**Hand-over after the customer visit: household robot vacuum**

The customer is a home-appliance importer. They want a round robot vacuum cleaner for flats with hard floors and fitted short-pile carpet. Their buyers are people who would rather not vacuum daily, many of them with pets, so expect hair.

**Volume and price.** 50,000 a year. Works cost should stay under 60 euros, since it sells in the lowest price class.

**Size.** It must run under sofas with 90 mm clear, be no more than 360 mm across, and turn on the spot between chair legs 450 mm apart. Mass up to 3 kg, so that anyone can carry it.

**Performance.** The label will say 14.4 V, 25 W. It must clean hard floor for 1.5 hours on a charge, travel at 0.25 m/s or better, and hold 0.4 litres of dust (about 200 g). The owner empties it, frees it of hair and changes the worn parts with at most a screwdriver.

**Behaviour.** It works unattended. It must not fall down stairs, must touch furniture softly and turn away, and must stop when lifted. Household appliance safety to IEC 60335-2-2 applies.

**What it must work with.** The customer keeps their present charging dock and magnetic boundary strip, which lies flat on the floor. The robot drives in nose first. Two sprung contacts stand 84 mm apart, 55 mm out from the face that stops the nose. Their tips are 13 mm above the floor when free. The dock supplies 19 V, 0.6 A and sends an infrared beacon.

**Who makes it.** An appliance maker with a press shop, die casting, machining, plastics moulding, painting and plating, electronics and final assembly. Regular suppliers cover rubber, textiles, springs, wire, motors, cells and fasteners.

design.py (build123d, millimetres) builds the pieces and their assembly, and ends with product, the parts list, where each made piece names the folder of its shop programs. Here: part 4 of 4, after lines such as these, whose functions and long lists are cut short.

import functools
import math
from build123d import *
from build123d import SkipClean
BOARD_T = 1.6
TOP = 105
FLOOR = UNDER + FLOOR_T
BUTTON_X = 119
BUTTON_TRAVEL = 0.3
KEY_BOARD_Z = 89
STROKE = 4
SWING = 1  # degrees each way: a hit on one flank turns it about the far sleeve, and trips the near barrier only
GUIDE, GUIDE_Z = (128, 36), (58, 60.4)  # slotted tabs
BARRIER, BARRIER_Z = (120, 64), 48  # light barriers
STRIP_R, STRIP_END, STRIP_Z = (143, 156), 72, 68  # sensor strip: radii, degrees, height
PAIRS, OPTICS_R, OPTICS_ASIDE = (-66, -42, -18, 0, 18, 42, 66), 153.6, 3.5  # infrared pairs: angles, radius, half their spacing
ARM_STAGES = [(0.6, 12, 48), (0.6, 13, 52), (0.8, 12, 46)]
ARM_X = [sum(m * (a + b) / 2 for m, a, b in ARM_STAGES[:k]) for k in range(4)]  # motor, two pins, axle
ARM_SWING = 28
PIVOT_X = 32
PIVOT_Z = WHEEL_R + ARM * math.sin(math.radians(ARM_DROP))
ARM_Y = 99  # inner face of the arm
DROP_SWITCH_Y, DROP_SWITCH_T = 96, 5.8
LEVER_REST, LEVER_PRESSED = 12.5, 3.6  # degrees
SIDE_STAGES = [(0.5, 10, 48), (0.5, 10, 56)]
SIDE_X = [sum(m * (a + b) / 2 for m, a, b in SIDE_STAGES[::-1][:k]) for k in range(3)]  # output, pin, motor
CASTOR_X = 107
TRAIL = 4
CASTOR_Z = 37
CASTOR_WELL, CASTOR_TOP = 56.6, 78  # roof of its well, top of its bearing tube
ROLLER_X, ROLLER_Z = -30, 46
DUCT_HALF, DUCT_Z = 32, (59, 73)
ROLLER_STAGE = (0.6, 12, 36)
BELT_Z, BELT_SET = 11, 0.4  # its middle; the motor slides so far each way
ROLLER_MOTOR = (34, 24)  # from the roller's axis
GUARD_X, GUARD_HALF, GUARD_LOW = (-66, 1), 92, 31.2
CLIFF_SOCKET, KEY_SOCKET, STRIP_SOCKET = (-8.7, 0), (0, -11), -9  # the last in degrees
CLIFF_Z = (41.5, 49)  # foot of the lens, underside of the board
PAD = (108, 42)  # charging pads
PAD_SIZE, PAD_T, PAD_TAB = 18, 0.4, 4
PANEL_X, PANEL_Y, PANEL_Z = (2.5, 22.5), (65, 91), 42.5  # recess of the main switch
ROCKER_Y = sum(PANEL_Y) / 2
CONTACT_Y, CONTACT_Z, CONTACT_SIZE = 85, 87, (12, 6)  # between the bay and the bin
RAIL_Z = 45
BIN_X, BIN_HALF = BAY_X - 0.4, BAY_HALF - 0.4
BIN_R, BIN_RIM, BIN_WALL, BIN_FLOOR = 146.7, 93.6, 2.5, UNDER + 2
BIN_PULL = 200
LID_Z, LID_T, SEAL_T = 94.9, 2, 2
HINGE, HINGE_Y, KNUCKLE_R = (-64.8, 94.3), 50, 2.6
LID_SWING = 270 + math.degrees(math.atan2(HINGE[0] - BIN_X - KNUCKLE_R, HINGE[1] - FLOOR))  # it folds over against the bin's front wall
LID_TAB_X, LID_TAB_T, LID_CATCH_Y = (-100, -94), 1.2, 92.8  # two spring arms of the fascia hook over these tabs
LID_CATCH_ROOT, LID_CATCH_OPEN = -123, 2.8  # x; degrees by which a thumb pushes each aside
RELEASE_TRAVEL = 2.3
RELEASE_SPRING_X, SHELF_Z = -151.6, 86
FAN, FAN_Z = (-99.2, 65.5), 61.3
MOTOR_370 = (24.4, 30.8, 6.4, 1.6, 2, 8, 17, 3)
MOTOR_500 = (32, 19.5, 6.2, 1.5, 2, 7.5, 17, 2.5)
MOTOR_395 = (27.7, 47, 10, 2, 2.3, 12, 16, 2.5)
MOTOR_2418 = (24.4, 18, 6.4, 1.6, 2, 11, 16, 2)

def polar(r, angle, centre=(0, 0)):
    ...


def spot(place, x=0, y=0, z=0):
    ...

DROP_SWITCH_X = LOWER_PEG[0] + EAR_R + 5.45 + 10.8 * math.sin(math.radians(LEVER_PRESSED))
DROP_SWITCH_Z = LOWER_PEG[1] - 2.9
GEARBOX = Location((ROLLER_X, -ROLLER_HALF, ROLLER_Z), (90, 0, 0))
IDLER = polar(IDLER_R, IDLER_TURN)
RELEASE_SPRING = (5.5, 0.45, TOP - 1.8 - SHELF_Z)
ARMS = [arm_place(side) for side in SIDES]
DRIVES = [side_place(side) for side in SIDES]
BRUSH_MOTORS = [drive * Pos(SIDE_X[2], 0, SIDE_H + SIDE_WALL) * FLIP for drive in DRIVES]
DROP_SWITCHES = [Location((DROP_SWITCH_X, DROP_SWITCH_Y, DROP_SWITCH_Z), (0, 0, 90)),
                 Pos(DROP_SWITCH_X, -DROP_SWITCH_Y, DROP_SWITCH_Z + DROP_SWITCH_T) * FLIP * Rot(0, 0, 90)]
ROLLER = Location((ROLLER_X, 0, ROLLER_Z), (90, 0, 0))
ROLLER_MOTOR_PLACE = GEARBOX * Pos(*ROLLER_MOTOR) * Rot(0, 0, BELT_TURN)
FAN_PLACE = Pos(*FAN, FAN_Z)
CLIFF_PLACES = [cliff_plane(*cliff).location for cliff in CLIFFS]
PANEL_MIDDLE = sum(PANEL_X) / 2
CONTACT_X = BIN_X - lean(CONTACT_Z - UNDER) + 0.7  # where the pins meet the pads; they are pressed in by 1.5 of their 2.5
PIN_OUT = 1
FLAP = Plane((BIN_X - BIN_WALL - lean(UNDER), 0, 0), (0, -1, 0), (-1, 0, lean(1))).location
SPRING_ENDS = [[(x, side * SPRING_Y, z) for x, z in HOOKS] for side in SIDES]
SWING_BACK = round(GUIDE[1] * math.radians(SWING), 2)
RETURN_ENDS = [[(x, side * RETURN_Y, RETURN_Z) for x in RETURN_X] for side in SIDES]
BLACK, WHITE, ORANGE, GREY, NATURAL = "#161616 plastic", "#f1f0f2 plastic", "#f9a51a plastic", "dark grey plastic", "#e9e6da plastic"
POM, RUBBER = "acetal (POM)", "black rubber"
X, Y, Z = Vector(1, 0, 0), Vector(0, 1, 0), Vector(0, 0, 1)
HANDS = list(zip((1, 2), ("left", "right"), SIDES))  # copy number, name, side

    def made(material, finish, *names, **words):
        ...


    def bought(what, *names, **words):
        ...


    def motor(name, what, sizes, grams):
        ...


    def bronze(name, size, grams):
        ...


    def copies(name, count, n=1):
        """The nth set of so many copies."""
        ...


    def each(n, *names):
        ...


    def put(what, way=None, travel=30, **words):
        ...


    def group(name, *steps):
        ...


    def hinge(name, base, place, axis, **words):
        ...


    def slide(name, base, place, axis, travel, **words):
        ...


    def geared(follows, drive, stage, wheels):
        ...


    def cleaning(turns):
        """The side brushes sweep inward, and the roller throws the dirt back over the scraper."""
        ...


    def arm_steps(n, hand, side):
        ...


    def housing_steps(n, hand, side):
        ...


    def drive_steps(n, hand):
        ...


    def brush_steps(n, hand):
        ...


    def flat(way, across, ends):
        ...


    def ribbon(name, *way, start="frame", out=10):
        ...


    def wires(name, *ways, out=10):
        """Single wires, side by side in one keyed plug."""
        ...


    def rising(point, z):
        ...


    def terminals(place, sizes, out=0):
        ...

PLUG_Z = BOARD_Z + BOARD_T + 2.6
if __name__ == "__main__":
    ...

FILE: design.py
    # Rails. Pack: 14.4 V (12 to 16.8), by 9 A spring pins, a 6.3 A fuse and the main switch (10 A plug), which cuts every drive.
    # On a hard floor it gives 23 W, 1.6 A (fan 12, roller 5, wheels 4, side brushes 1, logic 1), so 36 Wh last 1.5 h. All peaks together are 6.4 A,
    # for the second that the controller takes to stop a stalled drive. Logic: 3.3 V, 0.25 A from a converter that the pack or the dock feeds.
    # Charge: 19 V, 0.6 A from the dock's pads, by a JST EH plug that fits no other socket.
    # A charger chip holds 0.55 A and 16.8 V by itself, sensed on the pack's side of the switch.
    # The 12 V motors are chopped down from the pack rail.
    # Wheel motors (0.15 A running, 0.4 rated, limited to 1 A): a DRV8870 bridge each, which also brakes; one 6-core ribbon each, 2 A plugs.
    # One line of each Hall encoder goes to a timer's capture input, and the other tells the direction.
    # Roller motor (0.5 A running, limited to 3 A): a third DRV8870, a 3 A plug. Brush motors (0.05 A, 0.15 stalled): low-side MOSFETs; two wires each.
    # The right brush motor has its red and black wire the other way round, so that the two brushes turn against each other.
    # Fan (0.85 A, 1 A peak): its own driver; supply, ground, speed and tacho by the bay and bin contacts, behind a resettable fuse and a high-side
    # switch. That is off unless the fan is called, and goes off again if no tacho answers, so the pins are dead while the bin is out.
    # Drop switches (common, at the lever's hinge, and normally open, in the middle) and bumper light barriers: digital inputs.
    # Cliff and boundary-strip sensors: analogue inputs, 5-core ribbons.
    # Sensor strip (7 infrared pairs, 2 dock and remote receivers): 9-core ribbon. Button and its lamp: 4-core ribbon. Both lie in a loop, to be
    # plugged while the bumper or the deck is held clear. Pack thermistor: analogue input, by the third spring pin.
    cables = [
        *wires("switch", *(rising((PANEL_MIDDLE, ROCKER_Y + u, PANEL_Z + 17.1), 76) for u in (3.5, -3.5)), out=13),
        *wires("pads", [*rising((PAD[0] - 8.5, PAD[1], FLOOR + PAD_T), 74), (114, 45, 74)],
               [*rising((PAD[0] - 8.5, -PAD[1], FLOOR + PAD_T), 76), (PAD[0] - 8.5, 30, 76), (115.5, 47, 76)]),
        *wires("roller", *zip(terminals(ROLLER_MOTOR_PLACE, MOTOR_395), terminals(ROLLER_MOTOR_PLACE, MOTOR_395, 6)), out=11),
        *ribbon("bin", (CONTACT_X + PIN_OUT + 6, CONTACT_Y, CONTACT_Z), (-42, CONTACT_Y, CONTACT_Z), (-20, 20, CONTACT_Z), out=24),
        *flat([(CONTACT_X - 5.1, CONTACT_Y, CONTACT_Z), (-82, CONTACT_Y, CONTACT_Z), (-84, 97, 84), (-84, 97, 45), (FAN[0] + 8, 85, 45),
               (*polar(MOTOR_2418[0] / 2, 68, FAN), 45)], 45, ("bin", "bin")),
        *ribbon("front cliff", *rising(spot(CLIFF_PLACES[0], *CLIFF_SOCKET, CLIFF_Z[1] + BOARD_T + 4.3), 63), (118, 34, 70), out=14),
        *ribbon("button", *rising((BUTTON_X + KEY_SOCKET[0], KEY_SOCKET[1], KEY_BOARD_Z - 6), 78), (120, 22, 78), (136, 22, 78), (136, -22, 78), (116, -30, 77), out=12),
        *ribbon("strip", *((*polar(r, STRIP_SOCKET), STRIP_Z + BOARD_T + 1.5) for r in (STRIP_R[0], 130)), (130, 24, 72), (117, 24, 70), (117, -58, 75),
                (132, -58, 76), (126, -45, 78), start="bumper", out=14),
        *(cable for n, hand, side in HANDS for cable in (
            *ribbon(hand + " wheel", *rising(spot(Pos(PIVOT_X, side * (ARM_Y - MOTOR_370[1] - 2.1), PIVOT_Z), z=MOTOR_370[0] / 2 - 0.5), 93),
                    (29, side * 86, 93), (41, side * 86, 90), start=hand + " arm"),
            *wires(hand + " drop", *(rising((DROP_SWITCH_X + 4.4, side * (DROP_SWITCH_Y + u), DROP_SWITCH_Z + 3.5), PLUG_Z + u / 3) for u in (-5.08, 0)), out=14),
            *wires(hand + " brush", *(rising(end, PLUG_Z) for end in terminals(BRUSH_MOTORS[n - 1], MOTOR_500)[::side]), out=5),
            *ribbon(hand + " cliff", *rising(spot(CLIFF_PLACES[n], *CLIFF_SOCKET, CLIFF_Z[1] + BOARD_T + 4.3), 66), (60, side * 125, 70),
                    (68, side * 98, PLUG_Z), out=8),
            *ribbon(hand + " barrier", (BARRIER[0] - 3, side * (BARRIER[1] + 5.5), BARRIER_Z + 4),
                    *rising((108, side * (BARRIER[1] + 5.5), BARRIER_Z + 4), PLUG_Z), out=9.5))),
    ]

    product = {
        "name": "Robot vacuum cleaner",
        "yearly": 50000,
        "pieces": {
            **made("PC-ABS", BLACK, "Chassis", "Deck"),
            **made("ABS", BLACK, "Battery door", "Left wheel housing", "Right wheel housing", "Arm case", "Arm lid", "Wheel hub", "Bin", "Castor roller",
                   "Castor fork", "Roller core", "Sensor shroud"),
            **made("ABS", WHITE, "Left side wall", "Right side wall", "Bumper", "Bin fascia", "Bin release"),
            **made(POM, GREY, "Brush case", "Brush lid"),
            **made("ABS", GREY, "Roller tray", "Duct ramp", "Roller gear case", "Roller gear cover", "Filter tray", "Fan scroll", "Fan cover"),
            **made("ABS", ORANGE, "Roller guard"),
            **made("ABS", "chrome", "Button"),
            **made("acrylic", "#e6e6e8 plastic", "Top plate"),
            **made("PC", "#2a2a2c plastic", "Window", "Cliff lens"),  # tinted, clear to infrared
            **made("PC", "clear", "Bin lid"),
            **made(POM, NATURAL, "First gear", "Axle gear", "Brush middle gear", "Roller gear", "Motor pulley", "Impeller", "Roller drive end",
                   "Roller idle end", "Bearing cap", "Guide sleeve"),
            **made("PA6", NATURAL, "Second gear", "Brush gear", "Pulley gear"),
            **made(POM, ORANGE, "Brush hub"),
            **made("TPE", RUBBER, "Tyre"),
            **made("TPE", ORANGE, "Roller blade"),
            **made("rubber EPDM", RUBBER, "Window surround", "Scraper", "Inlet flap"),
            **made("foam", "black foam", "Inlet gasket", "Lid seal", "Fan gasket", "Filter seal", "Battery pad"),  # soft and self-adhesive, squeezed by about a third
            **made("felt", "grey felt", "Felt washer"),
            **made("fabric", "white fabric", "Mesh screen"),
            **made("brass C360", "brass", "Wheel pinion", "Brush pinion"),
            **made("cold-heading steel C10C", "zinc steel", "Castor stem"),
            **made("steel DC01", "nickel", "Charging pad", set=True),
            **made("spring steel", "zinc steel", "Wheel spring", "Bumper spring", "Release spring"),
            **made("FR4", "green", "Main board", "Button board", "Sensor strip", "Cliff sensor board"),
            **motor("Wheel motor", "brushed DC motor 370, 12 V, 6000 rpm, 5 mNm, knurled shaft, with Hall encoder and suppression capacitors", MOTOR_370, 58),
            **motor("Brush motor", "brushed DC motor 500, 12 V, 4500 rpm, 1.5 mNm, knurled shaft, with suppression capacitors", MOTOR_500, 45),
            **motor("Roller motor", "brushed DC motor 395, 12 V, 8500 rpm, 10 mNm, knurled shaft, with suppression capacitors", MOTOR_395, 100),
            **motor("Fan motor", "brushless DC motor 2418 with driver and Hall sensors, 14.4 V 14 W, 18000 rpm, knurled shaft", MOTOR_2418, 30),
            **bought("lithium-ion battery pack 4 x 18650, 14.4 V 2.5 Ah, with protection board, thermistor and contact pads", "Battery pack", finish="#2f6fc0 plastic",
                     material="cells", grams=195),
            **bought("lever microswitch 12.8 x 6.5, 3 A", "Drop switch", material="pbt", finish="black plastic", grams=0.5),
            **bought("lever microswitch 12.8 x 6.5, 3 A", "Drop switch lever", material="stainless steel 301", finish="stainless steel", grams=0.1),
            **bought("tact switch 6 x 6 x 5, 1.6 N", "Key switch", "Key plunger", material="pbt", finish="black plastic", grams=0.15),
            **bought("slotted infrared light barrier, 5 mm gap, with mounting ear", "Light barrier", material="PC", finish="black plastic", grams=0.9),
            **bought("SWITCH rocker", "Main switch", finish="black plastic"),
            **bought("spring-loaded battery connector, 3 pins, 2.5 travel, 9 A", "Battery contacts", material="pbt", finish="black plastic", grams=1.5),
            **bought("spring-loaded pin connector with flange, 4 pins, 2.54 pitch, 2.5 travel, 2 A", "Bay contacts", material="pbt", finish="black plastic", grams=0.8),
            **bought("target pad connector with flange, 4 pins, 2.54 pitch, 2 A", "Bin contacts", material="pbt", finish="black plastic", grams=0.5),
            **bought("pleated HEPA filter 46 x 76 x 8 in an ABS frame", "HEPA filter", material="ABS", finish="white fabric", grams=9),
            **bought("nylon bristle tuft, 65 long", "Tuft", material="nylon bristle", finish="#8c8c8e plastic", grams=0.4, flexible=True),
            **bought("nylon bristle strip, 136 long, tufts set in a V", "Bristle strip", material="nylon bristle", finish="#8c8c8e plastic", grams=2.5, flexible=True),
            **bought("timing belt GT2, 6 wide, endless, 110 long, 55 teeth", "Belt", material="rubber", finish=RUBBER, grams=0.8, flexible=True),
            **bronze("Axle bush", "8 x 12 x 6", 2.5), **bronze("Tail bush", "6 x 9 x 4", 0.9), **bronze("Castor bush", "4 x 8 x 4", 1),
            **bronze("Roller gear bush", "10 x 13 x 3", 1.1), **bronze("Cover bush", "4 x 8 x 4", 1), **bronze("Cap bush", "3 x 6 x 4", 0.6),
            **bought("ISO2338 2x16", "Arm pin", "Spring pin", "Pulley pin"), **bought("ISO2338 2x10", "Brush pin"),
            **bought("steel pin 3 x 10 with a knurled end", "Roller pin", material="steel", finish="steel", grams=0.55),
            **bought("steel pin 2 x 10 with a knurled end", "Hinge pin", "Anchor pin", material="steel", finish="zinc steel", grams=0.25),
            **bought("steel pin 2 x 30 with a knurled end", "Castor axle", material="steel", finish="zinc steel", grams=0.75),
            **bought("DIN6799 3.2", "Castor clip"),
            **bought("TAPPING 2.9x9.5", "Deck screw", "Wheel screw", "Housing screw", "Brush case screw", "Tray screw", "Gear case screw", "Door screw",
                     "Fan screw", "Filter tray screw", finish="blackened steel"),
            **bought("TAPPING 2.9x13", "Rear deck screw", "Side wall screw", "Guide screw", "Fascia screw", finish="blackened steel"),
            **bought("TAPPING 2.2x6.5", "Main board screw", "Button board screw", "Sensor strip screw", "Light barrier screw", "Arm lid screw",
                     "Brush lid screw", "Brush screw", "Gear cover screw", "Cliff sensor screw", finish="blackened steel"),
            # the motors' screws are ordered with a locking patch
            **bought("ISO7045 M3x5", "Wheel motor screw"), **bought("ISO7045 M2.5x5", "Brush motor screw", "Roller motor screw"),
            **bought("ISO7045 M2x4", "Fan motor screw"),
        },
        "bodies": {
            "frame": ["Chassis-1"],
            **{f"{hand} {name}": parts for n, hand, _ in HANDS for name, parts in {
                "arm": each(n, "Arm case", "Arm lid", "Wheel motor", "Axle bush", "Tail bush", "Spring pin")
                + copies("Arm lid screw", 3, n) + copies("Wheel motor screw", 2, n) + copies("Arm pin", 2, n),
                "wheel": each(n, "Axle gear", "Wheel hub", "Tyre", "Wheel screw"),
                "second gear": each(n, "Second gear"), "first gear": each(n, "First gear"), "wheel rotor": each(n, "Wheel motor shaft", "Wheel pinion"),
                "drop switch": each(n, "Drop switch lever"),
                "side brush": each(n, "Brush gear", "Brush hub", "Brush screw", "Felt washer") + copies("Tuft", 3, n),
                "brush gear": each(n, "Brush middle gear"), "brush rotor": each(n, "Brush motor shaft", "Brush pinion")}.items()},
            "castor swivel": each(1, "Castor fork", "Castor stem", "Castor clip", "Castor axle"),
            "castor roller": ["Castor roller-1"],
            "roller": each(1, "Roller gear", "Roller core", "Roller drive end", "Roller idle end", "Roller pin")
            + copies("Roller blade", 2) + copies("Bristle strip", 2),
            "roller pulley": ["Pulley gear-1"],
            "roller rotor": each(1, "Roller motor shaft", "Motor pulley"),
            "bumper": each(1, "Bumper", "Window", "Window surround", "Sensor strip") + copies("Sensor strip screw", 2) + copies("Sensor shroud", len(PAIRS)),
            "button": each(1, "Button", "Key plunger"),
            "bin": each(1, "Bin", "Bin fascia", "Release spring", "Inlet flap", "Filter tray", "Mesh screen", "HEPA filter", "Filter seal", "Fan scroll",
                        "Fan cover", "Fan motor", "Fan gasket", "Bin contacts")
            + [copy for name in ("Hinge pin", "Fan motor screw", "Fan screw", "Filter tray screw") for copy in copies(name, 2)] + copies("Fascia screw", 3),
            "bin release": ["Bin release-1"],
            "bin lid": each(1, "Bin lid", "Lid seal"),
            "fan": each(1, "Fan motor shaft", "Impeller"),
        },

        # The inlet flap is glued along its top edge only
        "joins": [
            *([*each(1, a, b), how] for a, b, how in (
                ("Top plate", "Deck", "glue"), ("Window", "Bumper", "glue"), ("Window surround", "Bumper", "glue"), ("Key switch", "Button board", "solder"),
                ("Castor stem", "Castor fork", "press"), ("Castor axle", "Castor fork", "press"), ("Inlet gasket", "Roller tray", "glue"),
                ("Duct ramp", "Roller tray", "glue"), ("Battery contacts", "Main board", "solder"),
                ("Motor pulley", "Roller motor shaft", "press"),
                ("Pulley pin", "Roller gear case", "press"), ("Roller gear bush", "Roller gear case", "press"), ("Cover bush", "Roller gear cover", "press"),
                ("Cap bush", "Bearing cap", "press"),
                ("Roller drive end", "Roller core", "press"), ("Roller idle end", "Roller core", "press"), ("Roller pin", "Roller idle end", "press"),
                ("Roller guard", "Chassis", "snap"), ("Scraper", "Roller guard", "glue"), ("Main switch", "Chassis", "snap"),
                ("Bay contacts", "Chassis", "glue"), ("Bin contacts", "Bin", "glue"),
                ("Lid seal", "Bin lid", "glue"), ("Inlet flap", "Bin", "glue"), ("Mesh screen", "Filter tray", "glue"),
                ("Filter seal", "HEPA filter", "glue"), ("Filter seal", "Filter tray", "press"),
                ("Impeller", "Fan motor shaft", "press"), ("Fan gasket", "Fan cover", "glue"), ("Battery pad", "Chassis", "glue"))),
            *(join for n in (1, 2) for join in (
                [*each(n, "Wheel pinion", "Wheel motor shaft"), "press"], [*each(n, "Axle bush", "Arm lid"), "press"],
                [*each(n, "Tail bush", "Arm case"), "press"], [*each(n, "Tyre", "Wheel hub"), "overmould"],
                *([copy, f"Arm case-{n}", "press"] for copy in copies("Arm pin", 2, n)), [*each(n, "Spring pin", "Arm case"), "press"],
                [*each(n, "Brush pinion", "Brush motor shaft"), "press"], [*each(n, "Brush pin", "Brush case"), "press"],
                *([copy, f"Brush hub-{n}", "press"] for copy in copies("Tuft", 3, n)),
                [f"Charging pad-{n}", "Chassis-1", "stake"], [f"Hinge pin-{n}", "Bin-1", "press"], [f"Castor bush-{n}", "Chassis-1", "press"])),
            *([f"Anchor pin-{n}", f"{hand.title()} wheel housing-1", "press"] for n, hand, _ in HANDS),
            *([copy, "Sensor strip-1", "glue"] for copy in copies("Sensor shroud", len(PAIRS))),
        ],
        "joints": [
            *(joint for n, hand, side in HANDS for joint in (
                hinge(f"{hand} arm", "frame", spot(ARMS[n - 1], z=8), Y, range=[0, ARM_SWING]),
                *(hinge(f"{hand} {name}", f"{hand} arm", spot(ARMS[n - 1], x, z=8), Y)
                  for name, x in zip(("wheel", "second gear", "first gear", "wheel rotor"), ARM_X[::-1])),
                hinge(f"{hand} drop switch", "frame", spot(DROP_SWITCHES[n - 1], -5.4, 5.3, 2.9), Z * side, range=[0, LEVER_REST - LEVER_PRESSED]),
                *(hinge(f"{hand} {name}", "frame", spot(DRIVES[n - 1], x, z=4), Z) for name, x in zip(("side brush", "brush gear", "brush rotor"), SIDE_X)))),
            hinge("castor swivel", "frame", (CASTOR_X, 0, CASTOR_WELL), Z),
            hinge("castor roller", "castor swivel", (CASTOR_X - TRAIL, 0, CASTOR_Z), Y),
            hinge("roller", "frame", spot(ROLLER), Y),
            hinge("roller pulley", "frame", spot(GEARBOX, *IDLER, BELT_Z), Y),
            hinge("roller rotor", "frame", spot(GEARBOX, *ROLLER_MOTOR, BELT_Z), Y),
            # two sleeves in two slots: a swing about one of them is a slide and a turn about the middle
            {**slide("bumper", "frame", (GUIDE[0], 0, GUIDE_Z[0]), X, STROKE), "type": "turn-slide", "about": Z,
             "range": {"slide": [-STROKE, 0], "turn": [-SWING, SWING]}, "after": {"bumper.slide": -SWING_BACK}},
            slide("button", "frame", (BUTTON_X, 0, TOP), Z, BUTTON_TRAVEL, holds_by="hand"),  # the switch's dome returns it
            slide("bin", "frame", (BIN_X, 0, RAIL_Z), X, BIN_PULL, comes_out=True, after={"bin release": -RELEASE_TRAVEL}),
            slide("bin release", "bin", (RELEASE_SPRING_X, 0, TOP), Z, RELEASE_TRAVEL),
            # the fascia's two spring arms latch the lid; in the robot the deck's skids also press it on its seal
            hinge("bin lid", "bin", (HINGE[0], 0, HINGE[1]), Y, range=[0, LID_SWING], holds_by=["Bin fascia-1", "Bin lid-1"],
                  after={"bin release": -RELEASE_TRAVEL, "bin": -BIN_PULL, **{f"{hand} lid catch": LID_CATCH_OPEN for _, hand, _ in HANDS}}),
            hinge("fan", "bin", spot(FAN_PLACE), Z),
        ],
        "stops": [
            *({"joint": f"{hand} arm", "at": angle, "between": pair} for n, hand, _ in HANDS
              for angle, pair in ((0, [f"Arm lid-{n}", "Chassis-1"]), (ARM_SWING, [f"Arm case-{n}", f"{hand.title()} wheel housing-1"]))),
            *({"joint": "bumper.slide", "at": x, "between": ["Bumper-1", "Guide sleeve-1"]} for x in (0, -STROKE)),
            {"joint": "bin lid", "at": LID_SWING, "between": ["Bin lid-1", "Bin-1"]},
            *({"joint": "bin release", "at": z, "between": ["Bin release-1", "Bin fascia-1"]} for z in (0, -RELEASE_TRAVEL)),
        ],
        "couples": [
            *(couple for n, hand, _ in HANDS for couple in (
                geared(f"{hand} second gear", f"{hand} wheel", ARM_STAGES[2], each(n, "Second gear", "Axle gear")),
                geared(f"{hand} first gear", f"{hand} second gear", ARM_STAGES[1], each(n, "First gear", "Second gear")),
                geared(f"{hand} wheel rotor", f"{hand} first gear", ARM_STAGES[0], each(n, "Wheel pinion", "First gear")),
                geared(f"{hand} brush gear", f"{hand} side brush", SIDE_STAGES[1], each(n, "Brush middle gear", "Brush gear")),
                geared(f"{hand} brush rotor", f"{hand} brush gear", SIDE_STAGES[0], each(n, "Brush pinion", "Brush middle gear")))),
            geared("roller pulley", "roller", ROLLER_STAGE, each(1, "Pulley gear", "Roller gear")),
            {"follows": "roller rotor", "drive": "roller pulley", "between": each(1, "Motor pulley", "Pulley gear"), "belt": "Belt-1"},
        ],
        "followers": [{"joint": f"{hand} drop switch", "between": each(n, "Drop switch lever", "Arm case"), "toward": 1} for n, hand, _ in HANDS],
        "limbs": [{"name": "inlet flap", "of": "Inlet flap-1", "box": [[-DUCT_HALF - 3, DUCT_Z[0] - 3, -1], [DUCT_HALF + 3, DUCT_Z[1], 1]],
                   "at": spot(FLAP, 0, DUCT_Z[1], 0.3), "axis": Y, "range": [0, 60]},
                  *({"name": f"{hand} lid catch", "of": "Bin fascia-1", "at": (LID_CATCH_ROOT, side * (LID_CATCH_Y + 0.6), LID_Z), "axis": Z * side,
                     "box": [[LID_CATCH_ROOT, side * LID_CATCH_Y - 1.9, 89], [LID_TAB_X[1] + 1, side * LID_CATCH_Y + 1.9, 98.5]], "range": [0, LID_CATCH_OPEN]}
                    for _, hand, side in HANDS)],
        "springs": [
            *({"copy": f"Wheel spring-{n}", "from": ["frame", SPRING_ENDS[n - 1][0]], "to": [f"{hand} arm", SPRING_ENDS[n - 1][1]]} for n, hand, _ in HANDS),
            *({"copy": f"Bumper spring-{n}", "from": ["frame", start], "to": ["bumper", end]} for n, (start, end) in enumerate(RETURN_ENDS, 1)),
            {"copy": "Release spring-1", "from": ["bin", (RELEASE_SPRING_X, 0, SHELF_Z)], "to": ["bin release", (RELEASE_SPRING_X, 0, SHELF_Z + RELEASE_SPRING[2])]},
        ],
        "drives": [
            *({"joint": f"{hand} wheel", "by": each(n, "Wheel motor", "Wheel motor shaft"), "rated": 0.22, "peak": 0.7, "speed": 510} for n, hand, _ in HANDS),
            *({"joint": f"{hand} side brush", "by": each(n, "Brush motor", "Brush motor shaft"), "rated": 0.03, "peak": 0.1, "speed": 900} for n, hand, _ in HANDS),
            {"joint": "roller", "by": each(1, "Roller motor", "Roller motor shaft"), "rated": 0.04, "peak": 0.2, "speed": 7200},
            {"joint": "fan", "by": each(1, "Fan motor", "Fan motor shaft"), "rated": 0.005, "peak": 0.012, "speed": 108000},
        ],
        "tools": [{"on": "Bin-1", "at": (-100, -30, BIN_FLOOR), "payload_kg": 0.2}],
        "rolls": {"along": X, "wheels": [[f"{hand} wheel", f"Tyre-{n}"] for n, hand, _ in HANDS]},
        "cables": cables,
        "order": [group("body",
            put("Chassis-1"),
            put(copies("Charging pad", 2), -Z), put("Main switch-1", -Z), put("Castor bush-1", -Z), put("Castor bush-2", Z),
            *(put(copies(name, count), Z, 60) for name, count in (("Cliff lens", 6), ("Cliff sensor board", 3), ("Cliff sensor screw", 3),
                    ("Light barrier", 2), ("Light barrier screw", 2))),
            *(put(each(n, "Drop switch", "Drop switch lever"), Z, 45) for n in (1, 2)),
            group("castor", put("Castor fork-1"), put("Castor stem-1", -Z, 40), put("Castor roller-1", -Z), put("Castor axle-1", Y, 35)),
            put("@castor", -Z, 55), put("Castor clip-1", -X, 10),
            group("roller unit", put("Roller tray-1"), put("Duct ramp-1", -Z), put("Inlet gasket-1", -X),
                  group("roller", put("Roller core-1"), put(copies("Roller blade", 2) + copies("Bristle strip", 2), Y, 140), put("Roller drive end-1", -Y),
                        put("Roller idle end-1", Y), put("Roller pin-1", Y),
                        group("cap", put("Bearing cap-1"), put("Cap bush-1", -Y)), put("@cap", Y)),
                  put("@roller", -Z, 40),
                  group("roller drive", put("Roller gear case-1"), put(each(1, "Roller motor", "Roller motor shaft"), Y),
                        put(copies("Roller motor screw", 2), -Y), put(each(1, "Roller gear bush", "Pulley pin"), -Y),
                        *(put(copy, -Y) for copy in each(1, "Roller gear", "Pulley gear", "Motor pulley", "Belt")),
                        group("gear cover", put("Roller gear cover-1"), put("Cover bush-1", Y)), put("@gear cover", -Y), put(copies("Gear cover screw", 3), -Y)),
                  put("@roller drive", -Y, 50), put("Gear case screw-1", Y, 15), put("Gear case screw-2", path=[Y * 12, Z * 20])),
            put("@roller unit", Z, 70), put(copies("Tray screw", 3), Z, 60),
            *(step for n, hand, side in HANDS for step in (arm_steps(n, hand, side), put(f"@{hand} arm", Z, 95), housing_steps(n, hand, side),
                                                           put(f"@{hand} housing", Z, 45), put(copies("Housing screw", 2, n), Z, 55),
                                                           put(f"Wheel spring-{n}", (0.09, 0, 1)), drive_steps(n, hand), put(f"@{hand} brush drive", Z, 60))),
            put(copies("Brush case screw", 6), Z, 55), put("Bay contacts-1", Z),
            group("main board", put("Main board-1"), put("Battery contacts-1", -Z)), put("@main board", Z), put(copies("Main board screw", 4), Z),
            group("deck", put("Deck-1"), put("Top plate-1", Z), put("Button-1", -Z, 50),
                  group("button board", put("Button board-1"), put(each(1, "Key switch", "Key plunger"), Z)), put("@button board", -Z, 40),
                  put(copies("Button board screw", 2), -Z, 40)),
            put("@deck", Z, 45), put(copies("Deck screw", 2), -Z, 70),
            put("Left side wall-1", Y, 50), put("Right side wall-1", -Y, 50), put(copies("Side wall screw", 4), -Z), put(copies("Rear deck screw", 2), -Z, 70),
            group("bumper", put("Bumper-1"), put("Window-1", X, 145), put("Window surround-1", X, 145),
                  group("sensor strip", put("Sensor strip-1"), put(copies("Sensor shroud", len(PAIRS)), Z)), put("@sensor strip", -X, 160),
                  put(copies("Sensor strip screw", 2), Z, 45), put(copies("Bumper spring", 2), -X)),
            put("@bumper", X, 155), put(copies("Guide sleeve", 2), -Z), put(copies("Guide screw", 2), -Z, 35),
            put("Battery pad-1", -Z, 45), put("Battery pack-1", -Z, 45), put("Battery door-1", -Z), put(copies("Door screw", 2), -Z),
            group("guard", put("Roller guard-1"), put("Scraper-1", Z)), put("@guard", -Z),
            put(copies("Felt washer", 2), -Z),
            *(step for n, hand, _ in HANDS for step in (brush_steps(n, hand), put(f"@{hand} brush", -Z, 15), put(f"Brush screw-{n}", -Z)))),
            group("bin", put("Bin-1"), put("Inlet flap-1", -X, 5),
                  group("fan", put("Fan scroll-1"), put(each(1, "Fan motor", "Fan motor shaft"), -Z), put(copies("Fan motor screw", 2), Z),
                        *(put(copy, Z) for copy in each(1, "Impeller", "Fan cover", "Fan gasket"))),
                  put("@fan", Z, 60), put(copies("Fan screw", 2), Z), put("Bin contacts-1", X),
                  group("filter tray", put("Filter tray-1"), put("Mesh screen-1", Z)), put("@filter tray", Z), put(copies("Filter tray screw", 2), Z),
                  group("filter", put("HEPA filter-1"), put("Filter seal-1", -Z)), put("@filter", Z),
                  group("lid", put("Bin lid-1"), put("Lid seal-1", -Z)), put("@lid", Z), put("Hinge pin-1", Y, 15), put("Hinge pin-2", -Y, 15),
                  group("fascia", put("Bin fascia-1"), group("release", put("Bin release-1"), put("Release spring-1", -Z)), put("@release", X, 75)),
                  put("@fascia", -X, 70), put(copies("Fascia screw", 3), Z, 60)),
            put("@bin"), put("@body", X, 100, aside={"Bin release-1": [0, 0, -RELEASE_TRAVEL]}),  # the bin is pushed home, and its latch gives way
        ],
        "show": [
            {"move": {"button": -BUTTON_TRAVEL}, "seconds": 0.2},
            {"move": {"button": 0, "roll": 300, "inlet flap": 60, **cleaning(2)}, "seconds": 2.4, "steady": True},
            {"move": {"bumper.slide": -STROKE}, "seconds": 0.2},
            {"move": {"bumper.slide": 0, "roll": 150, "castor swivel": 180, **cleaning(3)}, "seconds": 1.1},
            {"move": {"roll": 0, **cleaning(4)}, "seconds": 1.1, "steady": True},
            {"move": {"left arm": ARM_SWING, "right arm": ARM_SWING, "inlet flap": 0}, "seconds": 0.6},
            {"move": {"left arm": 0, "right arm": 0}, "seconds": 0.6},
        ],
        "spec": {
            "size": [326, None, None],
            "grams": 2600,
            "volts": 14.4, "watts": 25, "run_hours": 1.5,
            "flows": [{"of": "air", "in": [ROLLER_X + 8, 0, GUARD_LOW + 3], "out": [FAN[0] - 25, FAN[1] + 22, FAN_Z + 7], "open": {"inlet flap": 60}}],
        },
    }
